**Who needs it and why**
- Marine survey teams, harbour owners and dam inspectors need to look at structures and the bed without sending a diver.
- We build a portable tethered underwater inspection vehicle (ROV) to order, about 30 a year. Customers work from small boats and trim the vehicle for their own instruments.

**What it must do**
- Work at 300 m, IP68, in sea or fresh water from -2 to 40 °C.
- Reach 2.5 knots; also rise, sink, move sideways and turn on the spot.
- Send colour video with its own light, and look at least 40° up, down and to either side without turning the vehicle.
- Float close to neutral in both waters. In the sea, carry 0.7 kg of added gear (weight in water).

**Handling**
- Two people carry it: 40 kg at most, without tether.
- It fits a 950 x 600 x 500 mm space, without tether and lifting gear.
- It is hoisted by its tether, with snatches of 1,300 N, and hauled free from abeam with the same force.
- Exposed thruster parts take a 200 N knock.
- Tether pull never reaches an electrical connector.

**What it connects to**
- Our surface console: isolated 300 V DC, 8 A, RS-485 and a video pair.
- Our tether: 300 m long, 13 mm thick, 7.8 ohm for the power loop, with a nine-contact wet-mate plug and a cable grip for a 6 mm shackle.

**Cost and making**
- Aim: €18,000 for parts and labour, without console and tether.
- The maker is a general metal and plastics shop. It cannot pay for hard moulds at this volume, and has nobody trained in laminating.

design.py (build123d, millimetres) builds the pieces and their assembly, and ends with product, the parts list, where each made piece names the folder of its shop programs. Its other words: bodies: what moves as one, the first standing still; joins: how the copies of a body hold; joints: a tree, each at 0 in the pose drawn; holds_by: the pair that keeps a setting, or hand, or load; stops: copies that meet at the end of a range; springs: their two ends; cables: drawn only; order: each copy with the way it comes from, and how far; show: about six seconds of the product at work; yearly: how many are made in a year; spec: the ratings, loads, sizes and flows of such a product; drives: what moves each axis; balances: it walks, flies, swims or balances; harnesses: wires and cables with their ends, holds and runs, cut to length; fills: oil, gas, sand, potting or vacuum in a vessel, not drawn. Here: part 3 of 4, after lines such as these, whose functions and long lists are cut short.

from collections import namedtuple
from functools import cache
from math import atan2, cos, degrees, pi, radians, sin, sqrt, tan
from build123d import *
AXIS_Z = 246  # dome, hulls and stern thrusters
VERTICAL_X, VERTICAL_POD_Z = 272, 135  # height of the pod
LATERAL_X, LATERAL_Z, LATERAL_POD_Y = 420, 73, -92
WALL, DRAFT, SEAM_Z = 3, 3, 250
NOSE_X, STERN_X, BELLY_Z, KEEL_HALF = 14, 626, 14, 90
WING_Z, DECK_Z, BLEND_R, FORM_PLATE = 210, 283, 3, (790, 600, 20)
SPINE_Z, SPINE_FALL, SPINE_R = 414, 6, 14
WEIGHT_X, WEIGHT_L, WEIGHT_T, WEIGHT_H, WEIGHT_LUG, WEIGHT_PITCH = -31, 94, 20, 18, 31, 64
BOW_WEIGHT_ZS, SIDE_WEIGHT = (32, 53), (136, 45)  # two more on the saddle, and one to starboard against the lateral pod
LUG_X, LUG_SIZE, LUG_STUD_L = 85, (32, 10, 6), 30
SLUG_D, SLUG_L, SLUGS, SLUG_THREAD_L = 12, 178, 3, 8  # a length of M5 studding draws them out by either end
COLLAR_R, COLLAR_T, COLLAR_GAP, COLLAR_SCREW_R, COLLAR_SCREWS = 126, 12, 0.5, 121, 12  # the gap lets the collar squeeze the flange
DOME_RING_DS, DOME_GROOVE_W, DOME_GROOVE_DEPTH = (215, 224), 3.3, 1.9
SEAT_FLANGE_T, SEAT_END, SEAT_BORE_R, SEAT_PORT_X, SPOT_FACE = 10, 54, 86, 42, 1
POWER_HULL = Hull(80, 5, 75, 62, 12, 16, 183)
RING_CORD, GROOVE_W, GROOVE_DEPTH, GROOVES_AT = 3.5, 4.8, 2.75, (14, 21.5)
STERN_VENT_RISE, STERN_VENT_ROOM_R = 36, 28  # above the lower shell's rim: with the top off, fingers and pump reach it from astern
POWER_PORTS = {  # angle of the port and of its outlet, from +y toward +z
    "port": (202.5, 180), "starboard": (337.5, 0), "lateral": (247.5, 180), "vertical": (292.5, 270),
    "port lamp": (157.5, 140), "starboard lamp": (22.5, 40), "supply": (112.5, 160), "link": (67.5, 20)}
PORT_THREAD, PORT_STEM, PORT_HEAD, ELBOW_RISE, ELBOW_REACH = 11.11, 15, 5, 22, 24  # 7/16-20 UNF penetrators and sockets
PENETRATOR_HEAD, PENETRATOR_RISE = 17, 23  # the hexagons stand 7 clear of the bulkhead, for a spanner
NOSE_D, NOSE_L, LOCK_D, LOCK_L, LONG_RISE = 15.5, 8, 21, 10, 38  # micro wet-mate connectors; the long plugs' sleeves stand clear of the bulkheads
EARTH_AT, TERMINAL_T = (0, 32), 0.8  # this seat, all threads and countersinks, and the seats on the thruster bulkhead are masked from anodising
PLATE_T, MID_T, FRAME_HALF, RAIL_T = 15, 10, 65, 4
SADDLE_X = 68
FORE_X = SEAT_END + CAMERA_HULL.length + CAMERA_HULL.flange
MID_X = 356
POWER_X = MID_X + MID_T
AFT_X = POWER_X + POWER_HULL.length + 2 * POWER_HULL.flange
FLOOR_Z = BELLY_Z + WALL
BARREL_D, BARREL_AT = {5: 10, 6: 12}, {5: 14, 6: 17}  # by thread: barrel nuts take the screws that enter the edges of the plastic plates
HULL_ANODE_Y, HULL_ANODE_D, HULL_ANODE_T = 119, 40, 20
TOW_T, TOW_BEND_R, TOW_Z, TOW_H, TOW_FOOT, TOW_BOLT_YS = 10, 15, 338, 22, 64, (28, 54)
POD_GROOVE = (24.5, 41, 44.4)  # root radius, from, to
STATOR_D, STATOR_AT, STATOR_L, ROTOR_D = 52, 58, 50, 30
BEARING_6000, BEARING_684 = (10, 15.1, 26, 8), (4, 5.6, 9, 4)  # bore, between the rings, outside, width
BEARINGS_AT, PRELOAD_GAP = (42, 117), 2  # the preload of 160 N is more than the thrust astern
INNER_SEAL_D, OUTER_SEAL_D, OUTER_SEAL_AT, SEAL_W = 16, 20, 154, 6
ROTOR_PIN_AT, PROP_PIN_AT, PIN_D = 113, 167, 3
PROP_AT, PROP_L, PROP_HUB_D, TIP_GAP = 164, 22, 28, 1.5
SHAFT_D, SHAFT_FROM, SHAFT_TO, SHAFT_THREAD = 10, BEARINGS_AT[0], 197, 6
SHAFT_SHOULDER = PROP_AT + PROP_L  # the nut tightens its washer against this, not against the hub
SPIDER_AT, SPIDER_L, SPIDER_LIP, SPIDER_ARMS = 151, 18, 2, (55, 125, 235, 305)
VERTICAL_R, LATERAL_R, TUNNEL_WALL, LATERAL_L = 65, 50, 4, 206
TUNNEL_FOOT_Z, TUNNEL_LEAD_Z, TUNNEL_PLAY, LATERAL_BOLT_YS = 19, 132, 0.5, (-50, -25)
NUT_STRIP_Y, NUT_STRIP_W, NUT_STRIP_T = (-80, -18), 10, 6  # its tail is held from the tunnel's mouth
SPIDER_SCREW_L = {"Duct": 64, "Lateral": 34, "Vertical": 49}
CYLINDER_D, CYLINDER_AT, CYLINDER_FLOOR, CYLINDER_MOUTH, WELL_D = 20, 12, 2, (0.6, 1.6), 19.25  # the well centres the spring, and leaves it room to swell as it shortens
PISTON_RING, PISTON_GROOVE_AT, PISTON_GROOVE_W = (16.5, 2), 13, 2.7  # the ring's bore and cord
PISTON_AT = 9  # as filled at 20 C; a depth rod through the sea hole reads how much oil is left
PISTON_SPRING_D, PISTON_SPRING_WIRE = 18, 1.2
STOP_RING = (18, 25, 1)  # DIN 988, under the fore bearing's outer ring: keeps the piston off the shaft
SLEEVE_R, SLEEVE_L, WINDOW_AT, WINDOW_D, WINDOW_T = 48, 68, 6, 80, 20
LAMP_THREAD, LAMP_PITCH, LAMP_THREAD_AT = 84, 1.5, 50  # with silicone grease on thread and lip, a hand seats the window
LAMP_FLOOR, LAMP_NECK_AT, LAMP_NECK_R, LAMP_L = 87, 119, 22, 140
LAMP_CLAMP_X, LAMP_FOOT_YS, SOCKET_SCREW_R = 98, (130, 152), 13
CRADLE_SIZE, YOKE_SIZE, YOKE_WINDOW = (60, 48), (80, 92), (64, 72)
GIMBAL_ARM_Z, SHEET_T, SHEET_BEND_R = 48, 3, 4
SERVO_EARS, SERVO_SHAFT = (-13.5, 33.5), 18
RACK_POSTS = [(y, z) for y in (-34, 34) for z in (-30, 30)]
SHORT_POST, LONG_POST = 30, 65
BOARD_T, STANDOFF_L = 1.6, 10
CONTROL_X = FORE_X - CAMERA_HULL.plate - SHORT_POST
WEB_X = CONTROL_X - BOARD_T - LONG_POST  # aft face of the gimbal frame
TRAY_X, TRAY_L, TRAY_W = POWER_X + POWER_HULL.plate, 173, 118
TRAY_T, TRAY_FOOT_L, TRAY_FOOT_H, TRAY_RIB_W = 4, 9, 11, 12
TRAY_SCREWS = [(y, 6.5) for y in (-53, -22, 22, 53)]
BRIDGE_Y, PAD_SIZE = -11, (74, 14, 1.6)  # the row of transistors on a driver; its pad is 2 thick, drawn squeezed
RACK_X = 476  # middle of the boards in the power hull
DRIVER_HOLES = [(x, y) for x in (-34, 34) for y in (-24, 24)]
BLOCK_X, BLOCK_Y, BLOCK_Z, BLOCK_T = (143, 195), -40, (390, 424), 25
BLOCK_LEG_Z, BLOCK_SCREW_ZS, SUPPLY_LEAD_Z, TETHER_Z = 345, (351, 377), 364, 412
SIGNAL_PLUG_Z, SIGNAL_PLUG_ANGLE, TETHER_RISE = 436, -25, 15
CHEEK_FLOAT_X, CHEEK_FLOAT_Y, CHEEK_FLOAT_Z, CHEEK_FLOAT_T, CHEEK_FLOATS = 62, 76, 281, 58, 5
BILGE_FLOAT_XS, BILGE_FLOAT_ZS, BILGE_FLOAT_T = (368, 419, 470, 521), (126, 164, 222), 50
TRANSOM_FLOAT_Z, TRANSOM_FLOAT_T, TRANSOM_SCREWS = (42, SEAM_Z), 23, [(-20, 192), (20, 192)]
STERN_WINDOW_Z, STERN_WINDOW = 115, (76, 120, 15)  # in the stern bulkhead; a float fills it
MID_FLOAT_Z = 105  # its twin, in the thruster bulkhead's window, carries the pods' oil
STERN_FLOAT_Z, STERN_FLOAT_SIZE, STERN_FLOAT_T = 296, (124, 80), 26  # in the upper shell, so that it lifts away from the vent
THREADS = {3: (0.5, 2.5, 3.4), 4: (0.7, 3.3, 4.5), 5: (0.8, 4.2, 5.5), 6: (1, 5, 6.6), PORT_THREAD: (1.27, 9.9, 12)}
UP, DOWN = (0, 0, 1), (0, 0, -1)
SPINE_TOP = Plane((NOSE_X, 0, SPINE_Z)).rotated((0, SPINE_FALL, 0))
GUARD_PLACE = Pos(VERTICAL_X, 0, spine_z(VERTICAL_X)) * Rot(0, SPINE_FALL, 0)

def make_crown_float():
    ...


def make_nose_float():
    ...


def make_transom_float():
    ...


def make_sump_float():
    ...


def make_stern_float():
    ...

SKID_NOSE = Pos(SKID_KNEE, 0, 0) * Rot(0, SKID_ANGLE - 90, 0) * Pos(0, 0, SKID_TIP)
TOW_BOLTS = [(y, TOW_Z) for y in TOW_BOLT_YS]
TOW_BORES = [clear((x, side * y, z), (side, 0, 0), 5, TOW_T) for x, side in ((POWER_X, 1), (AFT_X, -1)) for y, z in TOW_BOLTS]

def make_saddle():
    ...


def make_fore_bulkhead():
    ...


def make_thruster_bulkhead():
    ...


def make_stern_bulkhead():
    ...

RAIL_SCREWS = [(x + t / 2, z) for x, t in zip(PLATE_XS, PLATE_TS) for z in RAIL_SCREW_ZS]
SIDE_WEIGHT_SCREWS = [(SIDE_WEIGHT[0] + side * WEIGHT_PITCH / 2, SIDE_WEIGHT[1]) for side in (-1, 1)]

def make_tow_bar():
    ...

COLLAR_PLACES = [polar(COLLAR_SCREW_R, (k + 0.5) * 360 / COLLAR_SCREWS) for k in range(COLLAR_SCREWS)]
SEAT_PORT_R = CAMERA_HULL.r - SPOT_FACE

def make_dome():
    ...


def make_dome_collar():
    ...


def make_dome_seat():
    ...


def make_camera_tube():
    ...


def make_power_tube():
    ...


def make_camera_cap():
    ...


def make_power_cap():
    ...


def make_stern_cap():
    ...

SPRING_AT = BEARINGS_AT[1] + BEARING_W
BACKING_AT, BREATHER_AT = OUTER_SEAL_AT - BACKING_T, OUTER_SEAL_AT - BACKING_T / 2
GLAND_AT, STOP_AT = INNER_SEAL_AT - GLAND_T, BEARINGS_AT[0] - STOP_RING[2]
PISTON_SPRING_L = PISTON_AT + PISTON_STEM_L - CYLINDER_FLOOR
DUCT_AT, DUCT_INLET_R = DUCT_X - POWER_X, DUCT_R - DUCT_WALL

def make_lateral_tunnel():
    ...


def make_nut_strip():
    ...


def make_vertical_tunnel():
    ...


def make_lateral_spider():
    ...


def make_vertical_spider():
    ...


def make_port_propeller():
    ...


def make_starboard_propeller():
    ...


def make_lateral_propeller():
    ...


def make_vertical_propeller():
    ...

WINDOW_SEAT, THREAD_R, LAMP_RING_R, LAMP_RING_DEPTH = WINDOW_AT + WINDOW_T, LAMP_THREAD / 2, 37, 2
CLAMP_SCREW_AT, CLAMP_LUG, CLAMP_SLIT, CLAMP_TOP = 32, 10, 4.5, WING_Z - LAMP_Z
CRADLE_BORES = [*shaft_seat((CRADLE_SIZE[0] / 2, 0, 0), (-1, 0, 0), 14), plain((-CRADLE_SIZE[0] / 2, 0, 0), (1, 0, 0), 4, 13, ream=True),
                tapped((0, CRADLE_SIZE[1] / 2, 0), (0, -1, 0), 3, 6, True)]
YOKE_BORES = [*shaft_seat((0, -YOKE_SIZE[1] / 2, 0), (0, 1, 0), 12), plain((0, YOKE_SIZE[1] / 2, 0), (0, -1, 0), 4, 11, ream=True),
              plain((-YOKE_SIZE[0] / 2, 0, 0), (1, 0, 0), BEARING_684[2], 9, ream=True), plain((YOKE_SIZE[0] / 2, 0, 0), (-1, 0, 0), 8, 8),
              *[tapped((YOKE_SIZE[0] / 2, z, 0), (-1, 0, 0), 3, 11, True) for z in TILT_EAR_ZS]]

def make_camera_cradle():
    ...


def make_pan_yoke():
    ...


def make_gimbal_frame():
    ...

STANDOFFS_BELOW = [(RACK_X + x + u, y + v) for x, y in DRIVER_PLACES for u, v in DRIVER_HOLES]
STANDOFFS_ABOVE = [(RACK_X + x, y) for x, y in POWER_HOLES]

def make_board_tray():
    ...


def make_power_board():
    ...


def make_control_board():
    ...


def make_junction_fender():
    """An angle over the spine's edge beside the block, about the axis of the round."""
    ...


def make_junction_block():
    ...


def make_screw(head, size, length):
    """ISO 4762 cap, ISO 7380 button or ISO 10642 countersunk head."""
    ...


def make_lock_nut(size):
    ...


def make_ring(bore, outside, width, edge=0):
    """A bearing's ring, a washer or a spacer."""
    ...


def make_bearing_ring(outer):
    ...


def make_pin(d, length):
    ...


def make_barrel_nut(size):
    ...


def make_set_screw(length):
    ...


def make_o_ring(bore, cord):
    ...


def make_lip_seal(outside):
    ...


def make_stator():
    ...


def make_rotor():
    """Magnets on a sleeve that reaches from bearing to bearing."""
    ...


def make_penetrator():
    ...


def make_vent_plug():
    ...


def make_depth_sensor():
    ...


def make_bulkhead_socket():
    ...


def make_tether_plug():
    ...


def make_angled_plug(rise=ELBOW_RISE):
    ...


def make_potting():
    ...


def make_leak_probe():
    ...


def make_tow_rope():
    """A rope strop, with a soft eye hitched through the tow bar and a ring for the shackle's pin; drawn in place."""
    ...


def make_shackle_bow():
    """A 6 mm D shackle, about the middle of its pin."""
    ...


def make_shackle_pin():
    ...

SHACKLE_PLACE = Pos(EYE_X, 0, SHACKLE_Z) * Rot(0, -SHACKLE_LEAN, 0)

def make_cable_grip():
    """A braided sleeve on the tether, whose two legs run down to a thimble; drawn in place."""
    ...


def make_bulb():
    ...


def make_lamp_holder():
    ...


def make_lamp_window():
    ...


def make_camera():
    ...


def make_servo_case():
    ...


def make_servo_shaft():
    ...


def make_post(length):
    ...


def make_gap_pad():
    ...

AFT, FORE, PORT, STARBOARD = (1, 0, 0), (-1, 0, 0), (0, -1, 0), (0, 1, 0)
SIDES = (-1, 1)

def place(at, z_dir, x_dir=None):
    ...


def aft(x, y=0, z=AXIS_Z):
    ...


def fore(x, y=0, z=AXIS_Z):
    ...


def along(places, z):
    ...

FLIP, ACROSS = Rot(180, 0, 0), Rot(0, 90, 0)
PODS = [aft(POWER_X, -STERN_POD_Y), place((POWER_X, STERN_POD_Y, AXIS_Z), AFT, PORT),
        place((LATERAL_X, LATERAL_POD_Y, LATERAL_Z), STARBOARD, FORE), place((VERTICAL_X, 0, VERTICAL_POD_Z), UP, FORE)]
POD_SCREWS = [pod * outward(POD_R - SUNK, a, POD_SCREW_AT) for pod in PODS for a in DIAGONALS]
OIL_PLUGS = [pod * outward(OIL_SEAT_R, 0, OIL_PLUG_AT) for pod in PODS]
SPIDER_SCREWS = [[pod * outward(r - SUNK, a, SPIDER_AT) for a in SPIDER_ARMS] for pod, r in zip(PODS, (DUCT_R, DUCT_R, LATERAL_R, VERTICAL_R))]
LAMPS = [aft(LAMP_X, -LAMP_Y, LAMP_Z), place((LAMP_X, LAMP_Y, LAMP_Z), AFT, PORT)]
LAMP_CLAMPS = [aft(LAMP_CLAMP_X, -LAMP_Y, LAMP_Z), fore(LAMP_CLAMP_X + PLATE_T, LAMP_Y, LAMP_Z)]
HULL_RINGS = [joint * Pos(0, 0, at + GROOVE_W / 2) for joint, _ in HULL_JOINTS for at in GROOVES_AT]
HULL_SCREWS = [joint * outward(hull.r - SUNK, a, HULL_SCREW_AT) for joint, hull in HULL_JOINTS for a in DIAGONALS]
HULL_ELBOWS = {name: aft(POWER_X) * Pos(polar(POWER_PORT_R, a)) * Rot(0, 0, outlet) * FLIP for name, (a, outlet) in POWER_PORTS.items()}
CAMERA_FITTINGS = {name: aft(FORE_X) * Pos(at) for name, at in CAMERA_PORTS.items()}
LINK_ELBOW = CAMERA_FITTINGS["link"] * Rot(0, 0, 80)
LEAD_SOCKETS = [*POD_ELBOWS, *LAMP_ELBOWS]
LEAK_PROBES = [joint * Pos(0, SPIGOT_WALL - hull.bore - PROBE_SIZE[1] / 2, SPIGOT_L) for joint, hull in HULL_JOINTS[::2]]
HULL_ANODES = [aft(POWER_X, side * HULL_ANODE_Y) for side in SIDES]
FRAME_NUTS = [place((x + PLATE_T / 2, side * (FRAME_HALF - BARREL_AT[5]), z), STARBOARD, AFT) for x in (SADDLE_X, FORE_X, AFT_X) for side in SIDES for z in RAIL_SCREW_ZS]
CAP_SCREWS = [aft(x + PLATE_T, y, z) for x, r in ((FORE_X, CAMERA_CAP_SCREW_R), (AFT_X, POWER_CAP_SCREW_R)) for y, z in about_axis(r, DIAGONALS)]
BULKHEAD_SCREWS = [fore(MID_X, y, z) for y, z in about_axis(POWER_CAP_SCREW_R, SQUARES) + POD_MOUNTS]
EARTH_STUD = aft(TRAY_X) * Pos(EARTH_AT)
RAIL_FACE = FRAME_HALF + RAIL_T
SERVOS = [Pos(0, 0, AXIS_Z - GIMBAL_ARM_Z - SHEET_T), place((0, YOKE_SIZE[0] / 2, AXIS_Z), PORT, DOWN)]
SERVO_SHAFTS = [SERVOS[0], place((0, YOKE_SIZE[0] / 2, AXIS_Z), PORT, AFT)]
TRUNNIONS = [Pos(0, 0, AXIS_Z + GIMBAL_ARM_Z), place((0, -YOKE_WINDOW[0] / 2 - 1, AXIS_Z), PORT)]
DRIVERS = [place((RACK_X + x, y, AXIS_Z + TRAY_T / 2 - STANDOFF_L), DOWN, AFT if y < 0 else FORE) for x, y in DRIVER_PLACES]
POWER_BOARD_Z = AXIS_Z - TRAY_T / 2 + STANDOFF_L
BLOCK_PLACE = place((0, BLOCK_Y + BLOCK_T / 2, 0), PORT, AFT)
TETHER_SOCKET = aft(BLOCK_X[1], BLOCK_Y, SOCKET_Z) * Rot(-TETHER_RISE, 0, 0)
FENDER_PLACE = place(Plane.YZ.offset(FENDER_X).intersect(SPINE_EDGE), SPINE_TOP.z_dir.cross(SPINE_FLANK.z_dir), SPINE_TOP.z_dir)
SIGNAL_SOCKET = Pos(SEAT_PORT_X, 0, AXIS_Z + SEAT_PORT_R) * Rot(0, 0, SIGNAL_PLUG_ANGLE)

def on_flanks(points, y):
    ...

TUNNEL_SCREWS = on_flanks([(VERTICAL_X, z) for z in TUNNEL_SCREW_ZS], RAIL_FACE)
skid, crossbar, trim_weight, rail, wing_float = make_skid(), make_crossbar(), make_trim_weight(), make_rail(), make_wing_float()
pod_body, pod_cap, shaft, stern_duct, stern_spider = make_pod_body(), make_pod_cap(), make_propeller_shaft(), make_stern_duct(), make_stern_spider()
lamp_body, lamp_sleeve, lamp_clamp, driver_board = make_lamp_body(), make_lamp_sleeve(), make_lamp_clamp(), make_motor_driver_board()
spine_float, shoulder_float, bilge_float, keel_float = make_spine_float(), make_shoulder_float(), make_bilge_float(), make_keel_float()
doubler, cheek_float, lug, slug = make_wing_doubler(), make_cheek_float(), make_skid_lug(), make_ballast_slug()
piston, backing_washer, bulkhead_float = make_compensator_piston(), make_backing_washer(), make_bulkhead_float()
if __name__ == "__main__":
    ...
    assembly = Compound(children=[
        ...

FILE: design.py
        GUARD_PLACE * Pos(0, 0, -WALL) * make_crown_float(),  # Crown float-1
        Pos(NOSE_X, 0, SPINE_Z) * Rot(0, SPINE_FALL, 0) * Pos(0, 0, -WALL) * make_nose_float(),  # Nose float-1
        *[aft(x, 0, 0) * bilge_float for x in BILGE_FLOAT_XS[:3]],  # Bilge float
        fore(BILGE_FLOAT_XS[3] + BILGE_FLOAT_T, 0, 0) * bilge_float,  # Bilge float-4
        aft(AFT_X + PLATE_T, 0, 0) * make_transom_float(),  # Transom float-1
        aft(AFT_X, 0, STERN_WINDOW_Z) * bulkhead_float,  # Bulkhead float-1
        fore(BILGE_FLOAT_XS[0], 0, MID_FLOAT_Z) * bulkhead_float,  # Bulkhead float-2
        Pos(VERTICAL_X, 0, FLOOR_Z) * make_sump_float(),  # Sump float-1
        Pos(STERN_X - WALL, 0, SEAM_Z) * Rot(0, -DRAFT, 0) * fore(0, 0, STERN_FLOAT_Z - SEAM_Z) * make_stern_float(),  # Stern float-1
        *[aft(AFT_X + PLATE_T + TRANSOM_FLOAT_T, y, z) * make_screw("button", 5, 35) for y, z in TRANSOM_SCREWS],  # Float screw
        *[place((SADDLE_X, 0, z - WEIGHT_T / 2), UP, STARBOARD) * trim_weight for z in BOW_WEIGHT_ZS],  # Trim weight
        *[fore(SADDLE_X - WEIGHT_LUG, side * WEIGHT_PITCH / 2, z) * make_screw("cap", 5, 45) for z in BOW_WEIGHT_ZS for side in SIDES],  # Weight screw
        Pos(SIDE_WEIGHT[0], FRAME_HALF, SIDE_WEIGHT[1] - WEIGHT_T / 2) * Rot(0, 0, 180) * trim_weight,  # Trim weight-5
        *[place((x, RAIL_FACE, z), STARBOARD) * make_screw("cap", 5, 45) for x, z in SIDE_WEIGHT_SCREWS],  # Weight screw

        *[place((x, FRAME_HALF - WEIGHT_LUG, z), PORT) * make_lock_nut(5) for x, z in SIDE_WEIGHT_SCREWS],  # Weight nut
        aft(SADDLE_X, 0, 0) * make_saddle(),  # Saddle-1
        aft(FORE_X, 0, 0) * make_fore_bulkhead(),  # Fore bulkhead-1
        aft(MID_X, 0, 0) * make_thruster_bulkhead(),  # Thruster bulkhead-1
        aft(AFT_X, 0, 0) * make_stern_bulkhead(),  # Stern bulkhead-1
        *[place((0, y, 0), PORT, AFT) * rail for y in (-FRAME_HALF, RAIL_FACE)],  # Frame side
        *[at * make_screw("button", 5, 25) for at in on_flanks(RAIL_SCREWS, RAIL_FACE)],  # Frame screw
        *[at * make_barrel_nut(5) for at in FRAME_NUTS],  # Frame barrel nut
        *[at * make_ring(5.5, HULL_ANODE_D, HULL_ANODE_T, 2) for at in HULL_ANODES],  # Hull anode
        *[at * make_screw("button", 5, 30) for at in along(HULL_ANODES, HULL_ANODE_T)],  # Anode screw
        make_tow_bar(),  # Tow bar-1
        *[fore(MID_X, y, z) * make_screw("button", 5, 30) for y, z in TOW_BOLTS],  # Short tow screw
        *[aft(AFT_X + PLATE_T, -y, z) * make_screw("button", 5, 35) for y, z in TOW_BOLTS],  # Tow screw
        *[place(b.at, b.along) * Pos(0, 0, TOW_T) * make_lock_nut(5) for b in TOW_BORES],  # Tow nut
        *[at * make_screw("button", 5, 25) for at in CAP_SCREWS],  # Mounting screw
        *[at * make_screw("button", 5, 20) for at in BULKHEAD_SCREWS],  # Bulkhead screw
        aft(0) * make_dome(),  # Dome-1
        aft(0) * make_dome_collar(),  # Dome collar-1
        aft(0) * make_dome_seat(),  # Dome seat-1
        *[fore(-COLLAR_T) * Pos(at) * make_screw("cap", 4, 20) for at in COLLAR_PLACES],  # Collar screw
        aft(DOME_GROOVE_DEPTH / 2) * make_o_ring(DOME_RING_DS[0], 2.5),  # Inner dome O-ring-1
        aft(DOME_GROOVE_DEPTH / 2) * make_o_ring(DOME_RING_DS[1], 2.5),  # Outer dome O-ring-1
        aft(SEAT_END) * make_camera_tube(),  # Camera hull tube-1
        fore(FORE_X) * make_camera_cap(),  # Camera hull cap-1
        aft(POWER_X) * make_power_cap(),  # Power hull cap-1
        aft(POWER_X + POWER_HULL.flange) * make_power_tube(),  # Power hull tube-1
        fore(AFT_X) * make_stern_cap(),  # Stern cap-1
        *[at * make_o_ring(182.5, RING_CORD) for at in HULL_RINGS[:4]],  # Camera hull O-ring
        *[at * make_o_ring(144.5, RING_CORD) for at in HULL_RINGS[4:]],  # Power hull O-ring
        *[at * make_screw("sunk", 4, 12) for at in HULL_SCREWS],  # Hull screw
        *[at * make_penetrator() for at in HULL_ELBOWS.values()],  # Penetrator
        *[at * make_bulkhead_socket() for at in LEAD_SOCKETS],  # Lead socket
        *[at * make_angled_plug(LONG_RISE) for at in along(LEAD_SOCKETS[:2], PORT_HEAD)],  # Long lead plug
        *[at * make_angled_plug() for at in along(LEAD_SOCKETS[2:], PORT_HEAD)],  # Lead plug
        LINK_ELBOW * make_bulkhead_socket(),  # Link socket-1
        LINK_ELBOW * Pos(0, 0, PORT_HEAD) * make_angled_plug(LONG_RISE),  # Link plug-1
        EARTH_STUD * Pos(0, 0, TERMINAL_T) * make_ring(4.3, 9, 0.5),  # Earth washer-1
        EARTH_STUD * Pos(0, 0, TERMINAL_T + 0.5) * make_screw("cap", 4, 8),  # Earth screw-1
        *[at * make_vent_plug() for at in (CAMERA_FITTINGS["vent"], aft(AFT_X, 0, AXIS_Z + STERN_VENT_RISE))],  # Vent plug
        CAMERA_FITTINGS["depth"] * make_depth_sensor(),  # Depth sensor-1
        *[at * make_leak_probe() for at in LEAK_PROBES],  # Leak probe
        *[pod * pod_body for pod in PODS],  # Pod body
        *[pod * pod_cap for pod in PODS],  # Pod cap
        *[at * make_o_ring(49, 2.5) for at in along(PODS, sum(POD_GROOVE[1:]) / 2)],  # Pod O-ring
        *[at * make_screw("sunk", 3, 8) for at in POD_SCREWS],  # Pod screw
        *[at * piston for at in along(PODS, PISTON_AT)],  # Compensator piston
        *[at * make_o_ring(*PISTON_RING) for at in along(PODS, PISTON_AT + PISTON_GROOVE_AT + PISTON_GROOVE_W / 2)],  # Piston O-ring
        *[at * make_ring(PISTON_SPRING_D - 2 * PISTON_SPRING_WIRE, PISTON_SPRING_D, PISTON_SPRING_L) for at in along(PODS, CYLINDER_FLOOR)],  # Compensator spring
        *[at * make_ring(*STOP_RING) for at in along(PODS, STOP_AT)],  # Stop washer
        *[at * make_stator() for at in along(PODS, STATOR_AT)],  # Thruster stator
        *[pod * make_rotor() for pod in PODS],  # Thruster rotor
        *[pod * shaft for pod in PODS],  # Propeller shaft
        *[at * ACROSS * Pos(0, 0, -10) * make_pin(PIN_D, 20) for z in (ROTOR_PIN_AT, PROP_PIN_AT) for at in along(PODS, z)],  # Drive pin
        *[at * make_bearing_ring(False) for z in BEARINGS_AT for at in along(PODS, z)],  # Shaft bearing inner
        *[at * make_bearing_ring(True) for z in BEARINGS_AT for at in along(PODS, z)],  # Shaft bearing outer
        *[at * make_ring(20.5, 25, PRELOAD_GAP) for at in along(PODS, SPRING_AT)],  # Wave washer
        *[at * FLIP * make_lip_seal(INNER_SEAL_D) for at in along(PODS, BACKING_AT)],  # Inner shaft seal
        *[at * backing_washer for at in along(PODS, BACKING_AT)],  # Backing washer
        *[at * make_lip_seal(OUTER_SEAL_D) for at in along(PODS, OUTER_SEAL_AT)],  # Outer shaft seal
        *[at * make_screw("button", 4, 8) for at in OIL_PLUGS],  # Oil screw
        *[at * stern_spider for at in along(PODS[:2], SPIDER_AT)],  # Stern spider
        PODS[2] * Pos(0, 0, SPIDER_AT) * make_lateral_spider(),  # Lateral spider-1
        PODS[3] * Pos(0, 0, SPIDER_AT) * make_vertical_spider(),  # Vertical spider-1
        *[at * make_screw("sunk", 4, SPIDER_SCREW_L["Duct"]) for at in SPIDER_SCREWS[0] + SPIDER_SCREWS[1]],  # Duct screw
        *[at * make_screw("sunk", 4, SPIDER_SCREW_L["Lateral"]) for at in SPIDER_SCREWS[2]],  # Lateral screw
        *[at * make_screw("sunk", 4, SPIDER_SCREW_L["Vertical"]) for at in SPIDER_SCREWS[3]],  # Vertical screw
        PODS[0] * Pos(0, 0, PROP_AT) * make_port_propeller(),  # Port propeller-1
        PODS[1] * Pos(0, 0, PROP_AT) * make_starboard_propeller(),  # Starboard propeller-1
        PODS[2] * Pos(0, 0, PROP_AT) * make_lateral_propeller(),  # Lateral propeller-1
        PODS[3] * Pos(0, 0, PROP_AT) * make_vertical_propeller(),  # Vertical propeller-1
        *[at * make_ring(6.4, 12, 1.6) for at in along(PODS, SHAFT_SHOULDER)],  # Shaft washer
        *[at * make_lock_nut(SHAFT_THREAD) for at in along(PODS, SHAFT_SHOULDER + 1.6)],  # Shaft nut
        *[at * stern_duct for at in along(PODS[:2], DUCT_AT)],  # Stern duct
        PODS[2] * Pos(0, 0, -LATERAL_POD_Y) * make_lateral_tunnel(),  # Lateral tunnel-1
        *[Pos(LATERAL_X, y, FLOOR_Z) * make_ring(4.2, 14, LATERAL_Z - LATERAL_R - FLOOR_Z) for y in LATERAL_BOLT_YS],  # Tunnel buffer
        *[Pos(LATERAL_X, y, BELLY_Z) * FLIP * make_screw("button", 4, 20) for y in LATERAL_BOLT_YS],  # Floor screw
        Pos(LATERAL_X, 0, LATERAL_Z - sqrt((LATERAL_R - TUNNEL_WALL) ** 2 - (NUT_STRIP_W / 2) ** 2)) * make_nut_strip(),  # Nut strip-1
        Pos(VERTICAL_X, 0, 0) * make_vertical_tunnel(),  # Vertical tunnel-1
        *[at * make_screw("button", 4, 16) for at in TUNNEL_SCREWS],  # Tunnel screw
        *[at * FLIP * make_lock_nut(4) for at in along(TUNNEL_SCREWS, -RAIL_T - TUNNEL_WALL - 0.13)],  # Tunnel nut
        *[lamp * lamp_body for lamp in LAMPS],  # Lamp body
        *[lamp * lamp_sleeve for lamp in LAMPS],  # Lamp sleeve
        *[at * make_lamp_window() for at in along(LAMPS, WINDOW_AT)],  # Lamp window
        *[at * make_o_ring(2 * LAMP_RING_R, 2.5) for at in along(LAMPS, WINDOW_SEAT + LAMP_RING_DEPTH / 2)],  # Lamp O-ring
        *[at * make_bulb() for at in along(LAMPS, LAMP_FLOOR - 59)],  # Bulb
        *[at * make_lamp_holder() for at in along(LAMPS, LAMP_FLOOR)],  # Lamp holder
        *[lamp * Pos(side * SOCKET_SCREW_R, 0, LAMP_FLOOR - 3) * FLIP * make_screw("cap", 3, 8) for lamp in LAMPS for side in SIDES],  # Holder screw
        *[at * lamp_clamp for at in LAMP_CLAMPS],  # Lamp clamp
        *[at * place((CLAMP_SCREW_AT, -CLAMP_LUG, PLATE_T / 2), (0, -1, 0)) * make_screw("button", 5, 25) for at in LAMP_CLAMPS],  # Clamp screw
        *[Pos(0, 0, WING_Z + WALL) * at * doubler for at in (Pos(0, 0, SHEET_T) * FLIP, Pos())],  # Wing doubler
        *[Pos(LAMP_CLAMP_X + PLATE_T / 2, side * y, WING_Z + WALL + SHEET_T) * make_screw("button", 5, 20) for side in SIDES for y in LAMP_FOOT_YS],  # Wing screw
        *[fore(CONTROL_X + SHORT_POST) * Pos(at) * make_post(SHORT_POST) for at in RACK_POSTS],  # Short post
        fore(CONTROL_X) * make_control_board(),  # Control board-1
        *[fore(WEB_X + LONG_POST) * Pos(at) * make_post(LONG_POST) for at in RACK_POSTS],  # Long post
        Pos(0, 0, AXIS_Z) * make_gimbal_frame(),  # Gimbal frame-1
        *[fore(WEB_X - SHEET_T) * Pos(at) * make_screw("cap", 4, 10) for at in RACK_POSTS],  # Rack screw
        *[at * make_servo_case() for at in SERVOS],  # Servo case
        *[at * make_servo_shaft() for at in SERVO_SHAFTS],  # Servo output
        *[SERVOS[0] * Pos(x, 0, -3) * FLIP * make_screw("cap", 3, 6) for x in SERVO_EARS],  # Short servo screw
        *[SERVOS[1] * Pos(x, 0, -3) * FLIP * make_screw("cap", 3, 8) for x in SERVO_EARS],  # Servo screw
        aft(0) * make_pan_yoke(),  # Pan yoke-1
        aft(0) * make_camera_cradle(),  # Camera cradle-1
        aft(0) * make_camera(),  # Camera-1
        *[at * make_pin(BEARING_684[0], 16) for at in along(TRUNNIONS, -11)],  # Trunnion pin
        *[at * make_ring(*BEARING_684[:2], BEARING_684[3]) for at in TRUNNIONS],  # Trunnion bearing inner
        *[at * make_ring(*BEARING_684[1:], 0.2) for at in TRUNNIONS],  # Trunnion bearing outer
        *[aft(1) * Pos(bores[1].at) * FLIP * make_set_screw(4) for bores in (YOKE_BORES, CRADLE_BORES)],  # Shaft set screw
        Pos(0, 0, AXIS_Z + CRADLE_SIZE[1] / 2) * make_set_screw(6),  # Camera set screw-1
        Pos(TRAY_X, 0, AXIS_Z) * make_board_tray(),  # Board tray-1
        *[aft(TRAY_X + TRAY_FOOT_L) * Pos(at) * make_screw("cap", 4, 16) for at in TRAY_SCREWS],  # Tray screw
        *[Pos(x, y, AXIS_Z + TRAY_T / 2) * FLIP * make_ring(3, 4.2, STANDOFF_L) for x, y in STANDOFFS_BELOW],  # Standoff
        *[Pos(x, y, AXIS_Z - TRAY_T / 2) * make_ring(3, 4.2, STANDOFF_L) for x, y in STANDOFFS_ABOVE],  # Standoff
        *[at * Pos(0, BRIDGE_Y) * make_gap_pad() for at in DRIVERS],  # Thermal pad
        *[at * driver_board for at in DRIVERS],  # Motor driver board
        Pos(RACK_X, 0, POWER_BOARD_Z) * make_power_board(),  # Power board-1
        *[at * Pos(x, y, BOARD_T) * make_screw("cap", 3, 8) for at in DRIVERS for x, y in DRIVER_HOLES],  # Board screw
        *[Pos(x, y, POWER_BOARD_Z + BOARD_T) * make_screw("cap", 3, 8) for x, y in STANDOFFS_ABOVE],  # Board screw
        BLOCK_PLACE * make_junction_block(),  # Junction block-1
        FENDER_PLACE * make_junction_fender(),  # Junction fender-1
        BLOCK_PLACE * make_potting(),  # Potting-1
        *[aft(FORE_X + PLATE_T, BLOCK_Y, z) * make_screw("button", 4, 25) for z in BLOCK_SCREW_ZS],  # Block screw
        TETHER_SOCKET * make_bulkhead_socket(),  # Tether socket-1
        TETHER_SOCKET * Pos(0, 0, PORT_HEAD) * make_tether_plug(),  # Tether plug-1
        SIGNAL_SOCKET * make_bulkhead_socket(),  # Signal socket-1
        SIGNAL_SOCKET * Pos(0, 0, PORT_HEAD) * make_angled_plug(SIGNAL_PLUG_Z - AXIS_Z - SEAT_PORT_R),  # Signal plug-1
        SHACKLE_PLACE * make_shackle_bow(),  # Shackle bow-1
        SHACKLE_PLACE * Rot(90, 0, 0) * make_shackle_pin(),  # Shackle pin-1
        make_tow_rope(),  # Tow rope-1
        make_cable_grip(),  # Cable grip-1
    ])


# ======== Parts list
ALUMINIUM, SHEET, STAINLESS, ACETAL = "aluminium 6061-T6", "aluminium 5052-H32", "stainless steel 316", "acetal (POM)"
YELLOW, BLACK, ANODISED = "#f2e24c plastic", "black plastic", "black anodised"
MOTOR = "frameless brushless DC motor 52 x 50, 300 V 400 W, 1.27 N m at 3000 rpm"  # wound for 0.6 N m/A and 12 ohm
SERVO = "geared DC servo 12 V 3 W, 300:1, 0.6 N m, with potentiometer"


def thread(male, d, pitch, start, end):
    return {"male": male, "d": d, "pitch": pitch, "from": [0, 0, start], "to": [0, 0, end]}


def unit(name, material, finish, grams, *threads):
    return {"bought": name, "material": material, "finish": finish, "grams": grams, **({"threads": list(threads)} if threads else {})}


STEM = thread(True, PORT_THREAD, 1.27, 0, -PORT_STEM)
MADE = {
    "Lower shell": ("ASA", YELLOW), "Upper shell": ("ASA", YELLOW), "Tunnel guard": (SHEET, ANODISED),
    **{f"{name} float": ("foam", "#d9c9a0 plastic")
       for name in ("Wing", "Keel", "Spine", "Shoulder", "Crown", "Nose", "Bilge", "Transom", "Stern", "Bulkhead", "Sump", "Cheek", "Tunnel")},
    "Skid": (ALUMINIUM, "black paint"), "Bow bar": (ALUMINIUM, "black paint"), "Crossbar": (ALUMINIUM, "black paint"),
    "Skid lug": (ALUMINIUM, "black paint"), "Ballast slug": (STAINLESS, "stainless steel"),
    "Trim weight": (STAINLESS, "stainless steel"), "Tow bar": (SHEET, ANODISED), "Frame side": (ALUMINIUM, ANODISED), "Wing doubler": (SHEET, ANODISED),
    **{name: ("HDPE", BLACK) for name in ("Saddle", "Fore bulkhead")},
    "Stern bulkhead": ("PA12", BLACK),  # routed from cast sheet: its barrel nuts press too hard for HDPE
    "Dome": ("acrylic", "clear"),
    **{name: (ALUMINIUM, ANODISED) for name in ("Dome collar", "Dome seat", "Camera hull tube", "Camera hull cap", "Power hull cap", "Power hull tube",
                                                "Stern cap", "Pod body", "Pod cap", "Pan yoke", "Camera cradle", "Thruster bulkhead", "Nut strip")},
    "Propeller shaft": (STAINLESS, "stainless steel"),
    **{f"{name} spider": ("PA12", BLACK) for name in ("Stern", "Lateral", "Vertical")},
    **{f"{name} propeller": ("PA12", BLACK) for name in ("Port", "Starboard", "Lateral", "Vertical")},
    "Stern duct": ("HDPE", "#46484c plastic"), "Lateral tunnel": ("ASA", "#85867c plastic"), "Vertical tunnel": ("ASA", "#85867c plastic"),
    "Lamp body": (ALUMINIUM, "#77796f anodised"), "Lamp sleeve": (ACETAL, "white plastic"), "Lamp clamp": (ACETAL, BLACK),
    "Gimbal frame": (SHEET, ANODISED), "Board tray": (ALUMINIUM, "aluminium"), "Junction block": ("PVC", "white plastic"), "Junction fender": ("PA12", "white plastic"),
    **{name: ("FR4", "green plastic") for name in ("Motor driver board", "Power board", "Control board")},
    "Compensator piston": (ACETAL, BLACK), "Backing washer": (ACETAL, BLACK),
}
FASTENERS = {  # all A4 stainless; screws without a lock nut go in with a thread lock that suits their metal or plastic
    "Skid screw": "ISO7380 M5x50", "Seam screw": "ISO7380 M4x20", "Seam nut": "ISO10511 M4", "Belly screw": "ISO7380 M6x35",
    "Keel screw": "ISO7380 M4x20", "Guard screw": "ISO7380 M4x12", "Guard nut": "ISO10511 M4", "Frame screw": "ISO7380 M5x25",
    "Tow screw": "ISO7380 M5x35", "Tow nut": "ISO7040 M5", "Mounting screw": "ISO7380 M5x25", "Collar screw": "ISO4762 M4x20",
    "Hull screw": "ISO10642 M4x12", "Pod screw": "ISO10642 M3x8", "Drive pin": "ISO2338 3x20",
    "Shaft washer": "ISO7089 M6", "Shaft nut": "ISO7040 M6", "Anode screw": "ISO7380 M5x30",
    "Holder screw": "ISO4762 M3x8", "Clamp screw": "ISO7380 M5x25", "Wing screw": "ISO7380 M5x20", "Rack screw": "ISO4762 M4x10",
    "Servo screw": "ISO4762 M3x8", "Trunnion pin": "ISO2338 4x16", "Shaft set screw": "ISO4026 M3x4", "Camera set screw": "ISO4026 M3x6",
    "Standoff": "STANDOFF M3x10", "Board screw": "ISO4762 M3x8", "Block screw": "ISO7380 M4x25", "Float screw": "ISO7380 M5x35",
    "Weight screw": "ISO4762 M5x45", "Tunnel screw": "ISO7380 M4x16", "Tunnel nut": "ISO10511 M4", "Short tow screw": "ISO7380 M5x30",
    "Bulkhead screw": "ISO7380 M5x20", "Floor screw": "ISO7380 M4x20", "Short servo screw": "ISO4762 M3x6",
    "Earth screw": "ISO4762 M4x8", "Earth washer": "DIN137 M4", "Weight nut": "ISO7040 M5", "Tray screw": "ISO4762 M4x16",
}
O_RINGS = {"Inner dome O-ring": f"{DOME_RING_DS[0]}x2.5", "Outer dome O-ring": f"{DOME_RING_DS[1]}x2.5", "Camera hull O-ring": "182.5x3.5",
           "Power hull O-ring": "144.5x3.5", "Pod O-ring": "49x2.5", "Piston O-ring": f"{PISTON_RING[0]}x{PISTON_RING[1]}"}
pieces = {
    **{name: {"folder": name.lower().replace(" ", "_"), "material": material, "finish": finish} for name, (material, finish) in MADE.items()},
    **{name: {"bought": size, "material": STAINLESS, "finish": "stainless steel"} for name, size in FASTENERS.items()},
    **{name: {"bought": f"ORING {size}", "material": "rubber NBR"} for name, size in O_RINGS.items()},
    "Lamp O-ring": {"bought": "ORING 74x2.5", "material": "silicone"},
    **{f"Shaft bearing {ring}": {"bought": "BEARING 6000"} for ring in ("inner", "outer")},  # open: the oil passes between the balls, which are drawn as solid rings
    **{f"Trunnion bearing {ring}": {"bought": "BEARING 684"} for ring in ("inner", "outer")},
    "Thruster stator": unit(MOTOR, "electrical steel M270-35A", "copper", 540),
    "Thruster rotor": unit(MOTOR, "steel C45", "steel", 250),
    "Wave washer": unit("nested wave spring washer for a 26 mm bearing, 3.5 mm free, 160 N at 2", "stainless spring steel 301", "stainless steel", 2),
    "Compensator spring": unit(f"compression spring, wire {PISTON_SPRING_WIRE}, {PISTON_SPRING_D} outside, 5 active coils, closed ends, 50 mm free, 0.74 N/mm",
                               STAINLESS, "stainless steel", 3.3),
    "Stop washer": unit("shim washer DIN 988 {}x{}x{}".format(*STOP_RING), STAINLESS, "stainless steel", 1.9),
    "Inner shaft seal": unit("spring-loaded PTFE shaft seal 10x16x6 with an O-ring in its rim, 35 bar", "PTFE", BLACK, 2),
    "Outer shaft seal": unit("spring-loaded PTFE shaft seal 10x20x6 with an O-ring in its rim, 35 bar", "PTFE", BLACK, 3),
    **{f"{name} barrel nut": unit(f"barrel nut M{size}, {BARREL_D[size]} x 14", STAINLESS, "stainless steel", grams,
                                  thread(False, size, THREADS[size][0], (1 - BARREL_D[size]) / 2, (BARREL_D[size] - 1) / 2))
       for name, size, grams in (("Frame", 5, 7), ("Belly", 6, 10))},
    "Lug stud": unit("threaded stud M4 x 30", STAINLESS, "blackened steel", 2.4, thread(True, 4, 0.7, 0, LUG_STUD_L)),
    **{f"{name} screw": unit(f"countersunk socket screw M4, shortened to {length}", STAINLESS, "stainless steel", length // 10, thread(True, 4, 0.7, 15 - length, -length))
       for name, length in SPIDER_SCREW_L.items()},
    "Oil screw": unit("sealing screw M4x8 with an O-ring under its button head", STAINLESS, "stainless steel", 1, thread(True, 4, 0.7, 0, -8)),
    "Penetrator": unit("swivel elbow penetrator 7/16-20 with O-ring and potting boot, 600 V, 70 bar", STAINLESS, "black rubber", 38, STEM),
    **{f"{name} socket": unit(f"micro wet-mate bulkhead socket, {pins} pins and earth to its shell, 600 V 5 A, 7/16-20 with O-ring", STAINLESS, "stainless steel", 22, STEM)
       for name, pins in (("Lead", 3), ("Link", 7), ("Tether", 8))},
    **{f"{name} plug": unit(f"micro wet-mate right-angle plug, {pins} pins and earth, 600 V 5 A, with {sleeve} locking sleeve", ACETAL, BLACK, grams)
       for name, pins, sleeve, grams in (("Lead", 3, "short", 10), ("Long lead", 3, "long", 17), ("Link", 7, "long", 17))},
    "Leak probe": unit("water leak probe 12 x 6 x 3, two contacts under a sponge, with leads", "FR4", "blue plastic", 1),
    "Vent plug": unit("vacuum test vent 7/16-20 with O-rings and knurled plug", STAINLESS, "stainless steel", 23, STEM),
    "Depth sensor": unit("pressure sensor 0 to 35 bar, 5 V, 7/16-20 with O-ring", STAINLESS, "stainless steel", 26, STEM),
    "Tether plug": unit("micro wet-mate plug, 8 pins and earth, 600 V 5 A, with locking sleeve", ACETAL, "white plastic", 20),
    "Signal socket": unit("micro wet-mate bulkhead socket, 4 pins, 7/16-20 with O-ring", STAINLESS, "stainless steel", 22, STEM),
    "Signal plug": unit("micro wet-mate right-angle plug, 4 pins, with extended locking sleeve", ACETAL, BLACK, 42),
    "Potting": unit("polyurethane potting resin", "TPU", BLACK, 32),
    "Shackle bow": unit("D shackle 6 mm", STAINLESS, "stainless steel", 21, {"male": False, "d": 6, "pitch": 1, "from": [0, 6, 0], "to": [0, 12, 0]}),
    "Shackle pin": unit("screw pin of a 6 mm shackle", STAINLESS, "stainless steel", 8, thread(True, 6, 1, -5, -13)),
    "Tow rope": unit("spliced rope strop of 4 mm HMPE with a low-friction ring, 15 kN", "HDPE", BLACK, 9),
    "Cable grip": unit("aramid cable grip for 13 mm cable, offset eye, 8 kN", "PA6", BLACK, 22),
    "Lamp window": unit("toughened borosilicate sight glass 80 x 20, DIN 7080, 40 bar", "glass", "clear", 224),
    "Bulb": unit("halogen reflector bulb MR16 GX5.3, 240 V 100 W", "glass", "chrome", 28),
    "Lamp holder": unit("ceramic lamp holder GX5.3 with screw terminals, 500 V", "ceramic", "white plastic", 14),
    "Camera": unit("colour video camera 36 mm, 12 V 2 W, with wide-angle lens and hood", ALUMINIUM, BLACK, 120),
    "Servo case": unit(SERVO, ALUMINIUM, BLACK, 56),
    "Servo output": unit(SERVO, "steel C45", "steel", 6),
    **{name: unit(f"hexagon spacer M4 x {length}, male and female", ALUMINIUM, "aluminium", length // 9, thread(True, 4, 0.7, 0, -8),
                  thread(False, 4, 0.7, length, length - 10)) for name, length in (("Short post", SHORT_POST), ("Long post", LONG_POST))},
    "Anode": unit("aluminium-zinc-indium anode 66 x 20 x 31", "aluminium", "#6d706c plastic", 106),  # guards the skids
    # These guard the thruster bulkhead with the hull and pods on it, and through the earth cores the other pods, the lamps and the camera hull
    "Hull anode": unit("aluminium-zinc-indium disc anode 40 x 20", "aluminium", "#6d706c plastic", 66),
    "Skid plug": unit("ribbed tube plug for 20 x 3 tube", "LDPE", BLACK, 2.5),
    "Slug jacket": unit("adhesive-lined polyolefin heat-shrink tubing 18/6, 190 long", "LDPE", BLACK, 4) | {"flexible": True},
    "Thermal pad": unit("ultra-soft thermal gap pad 74 x 14 x 2, 3 W/m K, insulates 5 kV, one side adhesive", "silicone", "blue rubber", 6),
    "Long keel buffer": unit("rubber spacer 14 x 4.2 x 13", "rubber EPDM", "black rubber", 2),
    "Short keel buffer": unit("rubber spacer 14 x 4.2 x 10", "rubber EPDM", "black rubber", 2),
    "Tunnel buffer": unit("rubber spacer 14 x 4.2 x 6", "rubber EPDM", "black rubber", 1),
}
pieces["Lamp body"]["threads"] = [thread(True, LAMP_THREAD, LAMP_PITCH, LAMP_THREAD_AT, SLEEVE_L)]
pieces["Lamp sleeve"]["threads"] = [thread(False, LAMP_THREAD, LAMP_PITCH, SLEEVE_L, LAMP_THREAD_AT - 1)]


# ======== Order of assembly
THRUSTERS = ("port", "starboard", "lateral", "vertical")
SPIDERS = ("Stern spider-1", "Stern spider-2", "Lateral spider-1", "Vertical spider-1")
DUCTS = ("Stern duct-1", "Stern duct-2", "Lateral tunnel-1", "Vertical tunnel-1")
LEAD_PLUGS = ("Long lead plug-1", "Long lead plug-2", "Lead plug-1", "Lead plug-2", "Lead plug-3", "Lead plug-4")


def copies(name, first, last):
    return [f"{name}-{k}" for k in range(first, last + 1)]


def z_way(at):
    return list(at.z_axis.direction)


def put(names, way=None, travel=40):
    return {"put": [names] if isinstance(names, str) else names, **({"from": list(way), "travel": travel} if way else {})}


def put_each(name, places, first, last, travel=40):
    """Copies that each come along their own axis."""
    return [put(f"{name}-{k}", z_way(places[k - 1]), travel) for k in range(first, last + 1)]


def group(name, steps, way=None, travel=40):
    return [{"group": name, "steps": steps}, put(f"@{name}", way, travel)]


def bearing(name, k):
    return [f"{name} bearing inner-{k}", f"{name} bearing outer-{k}"]

def thruster_steps(k):
    """An M4 screw through the sea hole holds the piston at its filling place.

    The pod is evacuated and filled through the oil port, the oil screw goes in, and only then does the holding screw come out.
    """
    name, tail = THRUSTERS[k - 1], z_way(PODS[k - 1])
    nose, side = [-v for v in tail], list(PODS[k - 1].x_axis.direction)
    screws = (copies("Duct screw", 1, 4), copies("Duct screw", 5, 8), copies("Lateral screw", 1, 4), copies("Vertical screw", 1, 4))[k - 1]
    return [
        put(f"Pod body-{k}"), put(f"Thruster stator-{k}", nose, 100), put(f"Wave washer-{k}", nose, 110),
        *group(f"{name} rotor", [put(f"Propeller shaft-{k}"), put(bearing("Shaft", k + 4), nose, 90), put(f"Thruster rotor-{k}", nose, 90),
                                 put(f"Drive pin-{k}", side), put(bearing("Shaft", k), nose)], nose, 200),
        *group(f"{name} cap", [put(f"Pod cap-{k}"), put(f"Pod O-ring-{k}", tail), put(f"Compensator spring-{k}", tail, 60),
                               *group(f"{name} piston", [put(f"Compensator piston-{k}"), put(f"Piston O-ring-{k}", tail)], tail, 60),
                               put(f"Stop washer-{k}", tail), put(f"Lead socket-{k}", nose)], nose),
        *put_each("Pod screw", POD_SCREWS, 4 * k - 3, 4 * k),
        put(f"Inner shaft seal-{k}", tail, 70), put(f"Backing washer-{k}", tail, 50), put(f"Outer shaft seal-{k}", tail, 50), put(SPIDERS[k - 1], tail, 70),
        *put_each("Oil screw", OIL_PLUGS, k, k), put(f"Drive pin-{k + 4}", side), put(f"{name.title()} propeller-1", tail),
        put(f"Shaft washer-{k}", tail), put(f"Shaft nut-{k}", tail), put(DUCTS[k - 1], tail, 330),
        *[put(screw, z_way(at), 70) for screw, at in zip(screws, SPIDER_SCREWS[k - 1])]]


def lamp_steps(k):
    return [put(f"Lamp body-{k}"), put(f"Lamp clamp-{k}", AFT), put(f"Clamp screw-{k}", DOWN), put(f"Lead socket-{k + 4}", AFT),
            put(f"Lamp holder-{k}", FORE, 90), put(copies("Holder screw", 2 * k - 1, 2 * k), FORE, 90), put(f"Bulb-{k}", FORE, 70),
            put(f"Lamp O-ring-{k}", FORE), put(f"Lamp window-{k}", FORE), put(f"Lamp sleeve-{k}", FORE, 80)]


def trunnion_steps(k):
    """The pin is pressed through its bearing on the bench, with a sleeve anvil under the inner ring.

    Both then go in as one: the ram bears on the pin's end and the outer ring slides into its seat, so no force passes the balls.
    A post through the hole for the tilt servo's shaft backs the cradle, and a bar under its top beam backs the yoke.
    """
    out = z_way(TRUNNIONS[k - 1])
    return group(f"trunnion {k}", [put(bearing("Trunnion", k)), put(f"Trunnion pin-{k}", out)], out)


gimbal_steps = [
    put("Gimbal frame-1"),
    *group("yoke", [put("Pan yoke-1"), *group("camera", [put("Camera cradle-1"), put("Camera-1", FORE), put("Camera set screw-1", UP)], FORE),
                    *trunnion_steps(2), put(["Servo case-2", "Servo output-2"], STARBOARD), put(copies("Servo screw", 1, 2), STARBOARD),
                    put("Shaft set screw-2", FORE)], FORE, 60),
    *trunnion_steps(1), put(["Servo case-1", "Servo output-1"], DOWN), put(copies("Short servo screw", 1, 2), DOWN), put("Shaft set screw-1", FORE)]
camera_hull_steps = [
    put("Camera hull cap-1"), put("Fore bulkhead-1", AFT), put(copies("Frame barrel nut", 5, 8), AFT), put(copies("Mounting screw", 1, 4), AFT),
    put(["Link socket-1", "Vent plug-1", "Depth sensor-1"], AFT), put("Camera hull O-ring-1", FORE), put("Camera hull O-ring-2", FORE),
    put("Leak probe-1", FORE), put(copies("Short post", 1, 4), FORE), put("Control board-1", FORE), put(copies("Long post", 1, 4), FORE),
    *group("gimbal", gimbal_steps, FORE), put(copies("Rack screw", 1, 4), FORE, 20),
    # Tube and seat go on as one; the signal wires are plugged in while a hand still passes between tube and cap
    *group("seat", [put("Dome seat-1"), put("Camera hull O-ring-3", AFT), put("Camera hull O-ring-4", AFT), put("Signal socket-1", UP),
                    put("Camera hull tube-1", AFT), *put_each("Hull screw", HULL_SCREWS, 5, 8)], FORE, 260),
    *put_each("Hull screw", HULL_SCREWS, 1, 4), put(["Inner dome O-ring-1", "Outer dome O-ring-1"], FORE, 90),
    put("Dome-1", FORE, 90), put("Dome collar-1", FORE, 120), put(copies("Collar screw", 1, COLLAR_SCREWS), FORE),
    *group("junction", [put("Junction block-1"), put("Tether socket-1", z_way(TETHER_SOCKET))], UP, 60),
    put(copies("Block screw", 1, 2), AFT)]
tray_steps = [put("Board tray-1"), put(copies("Standoff", 1, 16), UP), put(copies("Standoff", 17, 22), DOWN),
              put(copies("Thermal pad", 1, 4), DOWN), put(copies("Motor driver board", 1, 4), DOWN), put(copies("Board screw", 1, 16), DOWN)]
frame_steps = [
    put("Power hull cap-1"), put("Thruster bulkhead-1", FORE), put(copies("Bulkhead screw", 1, 4), FORE), put(copies("Penetrator", 1, 8), FORE),
    put("Earth washer-1", AFT), put("Earth screw-1", AFT), put("Leak probe-2", AFT), put(copies("Hull anode", 1, 2), AFT), put(copies("Anode screw", 1, 2), AFT),
    put("Power hull O-ring-1", AFT), put("Power hull O-ring-2", AFT), *group("tray", tray_steps, AFT), put(copies("Tray screw", 1, 4), AFT, 20),
    {"put": ["Power board-1"], "path": [[0, 0, 1], [170, 0, 0]]}, put(copies("Board screw", 17, 22), UP),
    put("Power hull tube-1", AFT, 200), *put_each("Hull screw", HULL_SCREWS, 9, 12),
    *group("stern cap", [put("Stern cap-1"), put("Power hull O-ring-3", FORE), put("Power hull O-ring-4", FORE), put("Vent plug-2", AFT)], AFT),
    *put_each("Hull screw", HULL_SCREWS, 13, 16), put("Stern bulkhead-1", AFT), put(copies("Mounting screw", 5, 8) + copies("Frame barrel nut", 9, 12), AFT),
    put("Tow bar-1", UP), put(copies("Short tow screw", 1, 2), FORE), put(copies("Tow screw", 1, 2), AFT),
    put(copies("Tow nut", 1, 2), AFT, 20), put(copies("Tow nut", 3, 4), FORE, 20),
    *group("port thruster", thruster_steps(1), AFT), *group("starboard thruster", thruster_steps(2), AFT), put(copies("Bulkhead screw", 5, 10), FORE),
    put(copies("Long lead plug", 1, 2), FORE, 20), put(copies("Bilge float", 1, 4), DOWN, 100), put("Bulkhead float-2", FORE),
    put("Frame side-1", PORT), put(copies("Frame screw", 5, 8), PORT),
    *group("vertical thruster", thruster_steps(4), FORE, 250), put(copies("Tunnel screw", 1, 2), PORT), put(copies("Tunnel nut", 1, 2), STARBOARD, 15),
    put("Lead plug-2", DOWN, 20), put("Saddle-1", STARBOARD), put(copies("Frame barrel nut", 1, 4), FORE), put(copies("Frame screw", 1, 2), PORT),
    put(copies("Belly barrel nut", 1, 2), FORE), put(copies("Belly barrel nut", 3, 4), AFT), put(copies("Trim weight", 3, 4), FORE), put(copies("Weight screw", 1, 4), FORE, 60),
    put("Bulkhead float-1", AFT), put("Transom float-1", AFT), put(copies("Float screw", 1, 2), AFT, 60),
    *group("camera hull", camera_hull_steps, UP, 400), put(copies("Frame screw", 3, 4), PORT),
    *group("starboard side", [put("Frame side-2"), put("Trim weight-5", PORT), put(copies("Weight screw", 5, 6), STARBOARD, 60), put(copies("Weight nut", 1, 2), PORT)], STARBOARD, 60),
    put(copies("Frame screw", 9, 16) + copies("Tunnel screw", 3, 4), STARBOARD), put(copies("Tunnel nut", 3, 4), PORT, 15),
    # Supply and signal lead are spliced in the open pocket and tested; only then is it poured, with the frame on its starboard side
    put("Link plug-1", AFT, 10), {"put": ["Potting-1"], "in_place": "poured"},
    put([*copies("Long keel buffer", 1, 2), "Short keel buffer-1"], PORT), put([*copies("Long keel buffer", 3, 4), "Short keel buffer-2"], STARBOARD)]
order = [
    put("Skid-1"), put(["Bow bar-1", "Crossbar-1", "Crossbar-2"], STARBOARD), put("Skid-2", STARBOARD),
    put(copies("Skid lug", 1, 2), UP), put(copies("Lug stud", 1, 2), UP),
    *[step for k in range(1, 2 * SLUGS + 1) for step in group(f"slug {k}", [put(f"Ballast slug-{k}"), {"put": [f"Slug jacket-{k}"], "in_place": "threaded"}], AFT, 680)],
    put(copies("Skid plug", 1, 2), z_way(SKID_NOSE)), put(copies("Skid plug", 3, 4), AFT),
    put(["Trim weight-1", "Trim weight-2", "Anode-1", "Anode-2"], UP), put(copies("Skid screw", 1, 8), UP),
    put("Lower shell-1", UP, 60), put(["Keel float-1", "Sump float-1"], UP, 250), put(["Keel float-2", *copies("Tunnel buffer", 1, 2), *copies("Wing doubler", 1, 2)], UP, 250),
    *group("lateral thruster", thruster_steps(3), PORT, 220), put("Nut strip-1", PORT, 100), put(copies("Floor screw", 1, 2), DOWN),
    *group("port lamp", lamp_steps(1), PORT, 100), put(copies("Wing screw", 1, 2), UP),
    *group("starboard lamp", lamp_steps(2), STARBOARD, 100), put(copies("Wing screw", 3, 4), UP),
    *group("frame", frame_steps, UP, 260), put(copies("Belly screw", 1, 4), DOWN),
    put(copies("Keel screw", 1, 3), PORT), put(copies("Keel screw", 4, 6), STARBOARD), put("Lead plug-1", PORT, 20), put(copies("Lead plug", 3, 4), AFT, 20),
    put("Tunnel float-1", UP, 90),
    # The signal plug, on its lead, is passed up through the junction block's opening as the top comes down
    *group("top", [put("Upper shell-1"), put("Junction fender-1", UP), put("Nose float-1", DOWN, 160), put(copies("Wing float", 1, 2), DOWN),
                   put(["Crown float-1", "Stern float-1"], DOWN, 160), put(copies("Shoulder float", 1, 2), DOWN, 120), *[put(copies("Spine float", k, k + 1), DOWN, 120) for k in (1, 3)],
                   *[put(copies("Cheek float", 2 * k + 1, 2 * k + 2), DOWN, 100) for k in range(CHEEK_FLOATS)],
                   put("Tunnel guard-1", UP), put(copies("Guard screw", 1, 3), SPINE_TOP.z_dir), put(copies("Guard nut", 1, 3), -SPINE_TOP.z_dir)], UP, 260),
    put(copies("Seam screw", 1, 8), UP, 25),
    *[{"put": copies("Seam nut", first, first + 2), "path": [[0, 0, -16], [0, side * 150, 0]]} for first, side in zip((1, 5), SIDES)],
    put(["Seam nut-4", "Seam nut-8"], DOWN, 20),
    put("Signal plug-1", UP, 90), put("Tether plug-1", z_way(TETHER_SOCKET), 20),
    {"put": ["Tow rope-1"], "in_place": "tied"},
    put("Shackle bow-1", UP), put("Shackle pin-1", PORT), {"put": ["Cable grip-1"], "in_place": "threaded"}]

joins = [
    *[[bar, skid, "weld"] for bar in ("Bow bar-1", "Crossbar-1", "Crossbar-2") for skid in ("Skid-1", "Skid-2")],  # TIG fillets
    *[[f"Skid lug-{k}", f"Skid-{k}", "weld"] for k in (1, 2)],
    *[[f"Slug jacket-{k}", f"Ballast slug-{k}", "press"] for k in range(1, 2 * SLUGS + 1)],  # threaded on wide, and shrunk with hot air
    *[[f"Skid plug-{k}", f"Skid-{2 - k % 2}", "press"] for k in range(1, 5)],  # soft ribs 0.5 over the bore, drawn squeezed
    *[[block, "Upper shell-1", "glue"] for block in [*copies("Wing float", 1, 2), *copies("Shoulder float", 1, 2), *copies("Spine float", 1, 4),
                                                     *copies("Cheek float", 1, 2 * CHEEK_FLOATS), "Crown float-1", "Nose float-1", "Stern float-1", "Junction fender-1"]],
    ["Tunnel float-1", "Vertical tunnel-1", "glue"], ["Leak probe-1", "Camera hull cap-1", "glue"], ["Leak probe-2", "Power hull cap-1", "glue"],
    *[[block, "Power hull tube-1", "glue"] for block in copies("Bilge float", 1, 4)], ["Bulkhead float-1", "Transom float-1", "glue"],
    ["Bulkhead float-2", "Bilge float-1", "glue"],
    *[[piece, "Lower shell-1", "glue"] for piece in [*copies("Keel float", 1, 2), "Sump float-1", *copies("Tunnel buffer", 1, 2), *copies("Wing doubler", 1, 2)]],
    *[[buffer, f"Frame side-{k}", "glue"] for k in (1, 2) for buffer in [*copies("Long keel buffer", 2 * k - 1, 2 * k), f"Short keel buffer-{k}"]],
    # Bearings sit on k5 and pins are m6 in reamed holes, with retaining compound; all are drawn size on size
    *[join for k in range(1, 5) for join in (
        [f"Thruster stator-{k}", f"Pod body-{k}", "glue"], [f"Thruster rotor-{k}", f"Propeller shaft-{k}", "glue"],
        *[[f"{piece}-{n}", f"Propeller shaft-{k}", "press"] for piece in ("Drive pin", "Shaft bearing inner") for n in (k, k + 4)],
        *[[f"{seal} shaft seal-{k}", f"Pod body-{k}", "press"] for seal in ("Inner", "Outer")])],
    *[[f"Lamp clamp-{k}", f"Lamp body-{k}", "clamp"] for k in (1, 2)],
    *[[f"Bulb-{k}", f"Lamp holder-{k}", "press"] for k in (1, 2)],  # two pins in spring contacts
    ["Trunnion pin-1", "Pan yoke-1", "press"], ["Trunnion pin-2", "Camera cradle-1", "press"],
    ["Trunnion bearing outer-1", "Gimbal frame-1", "glue"], ["Trunnion bearing outer-2", "Pan yoke-1", "glue"],  # retaining compound
    *[[f"Trunnion bearing inner-{k}", f"Trunnion pin-{k}", "press"] for k in (1, 2)],
    *[[standoff, "Board tray-1", "press"] for standoff in copies("Standoff", 1, 22)],
    *[[pad, "Board tray-1", "glue"] for pad in copies("Thermal pad", 1, 4)],
    ["Potting-1", "Junction block-1", "glue"],
    # Each plug is pushed on by hand and kept by its own screwed sleeve
    *[[f"{name} plug-1", f"{name} socket-1", "press"] for name in ("Tether", "Signal", "Link")],
    *[[plug, f"Lead socket-{k}", "press"] for k, plug in enumerate(LEAD_PLUGS, 1)],
    ["Tow rope-1", "Tow bar-1", "linked"],
    ["Cable grip-1", "Shackle bow-1", "linked"]]


# ======== Wiring
# Rails
#   300 V DC 8 A: isolated supply with an insulation monitor in the surface console, which is left out; its stop button opens the contactor.
#     Tether > splices potted in the junction block > supply lead > power board J1, fused 8 A.
#     All loads together take 6.2 A, at which 300 m of tether (7.8 ohm) leave 250 V. The motors need 213 V at 3000 rpm and 233 V at 3500.
#   Earth: tether > supply lead > earth screw in the power hull. Each outgoing lead's earth core is soldered to its penetrator's body,
#     and ends on its plug's last pin, which meets the shell of the socket in a pod, a lamp or the camera hull.
#   12 V 1.8 A, isolated from the bus: converter on the power board > link > control board J1, which makes 5 V and 3.3 V.
#     Orders, reports and EN cross to the bus side through optocouplers. Each motor driver makes its own 12 V and 3.3 V, on any bus from 130 V up.
# Loads
#   Thrusters, 1.85 A each stern, 0.5 A lateral, 1.1 A vertical: power board J3 to J6, fused 3.15 A > motor drivers 1 to 4 > thruster leads > stators.
#     The drivers never draw more, even with a fouled propeller, give peak torque only below half speed, and cut back from 90 C. EN low stops all four.
#   Lamps, 0.42 A each, held at 240 V rms: power board J7 and J8 > lamp leads > holders. The water cools them, so they stay off on deck.
#   Camera, pan servo, tilt servo and depth sensor: control board J3 to J6.
#   Leak probes: control board J7, and power board J9 > link.
#   RS-485 and video, both isolated in the console: tether > junction block > signal lead > control board J2.
# A lead is potted into its penetrator before fitting, and its cores run on unbroken as the wires inside; listed as two harnesses
PHASES = {"U": "black", "V": "white", "W": "blue"}
SUPPLY = {"0V": "blue", "TETHER": "red"}
LAMP_NETS = {"LAMP+": "brown", "LAMP-": "blue"}
LINK_NETS = {"+12V": "red", "RETURN": "black", "ORDERS": "white", "REPORTS": "grey", "EN": "orange", "LEAK_AFT": "violet"}
SIGNALS = {"RS485_A": "white", "RS485_B": "violet", "VIDEO_P": "orange", "VIDEO_N": "grey"}
EARTH = {"PE": "green-yellow"}
HULL_PORT = {name: f"Penetrator-{k}" for k, name in enumerate(POWER_PORTS, 1)}
FITTINGS = {**{HULL_PORT[name]: at for name, at in HULL_ELBOWS.items()}, **dict(zip(copies("Lead socket", 1, 6), LEAD_SOCKETS)), "Link socket-1": LINK_ELBOW}
RISES = dict.fromkeys(HULL_PORT.values(), PENETRATOR_RISE) | dict.fromkeys(["Lead socket-1", "Lead socket-2", "Link socket-1"], LONG_RISE)


def end(on, at, by="lead", **more):
    return {"on": on, "by": by, "at": list(at.position), "out": z_way(at), "row": list(at.y_axis.direction), **more}


def outlet(fitting, by="mould", **more):
    return end(fitting, FITTINGS[fitting] * Pos(ELBOW_REACH, 0, RISES.get(fitting, ELBOW_RISE)) * ACROSS, by, **more)


def plugged(socket, plug, pins):
    return outlet(socket, f"M12 {pins}", drawn=plug, keyed="label")
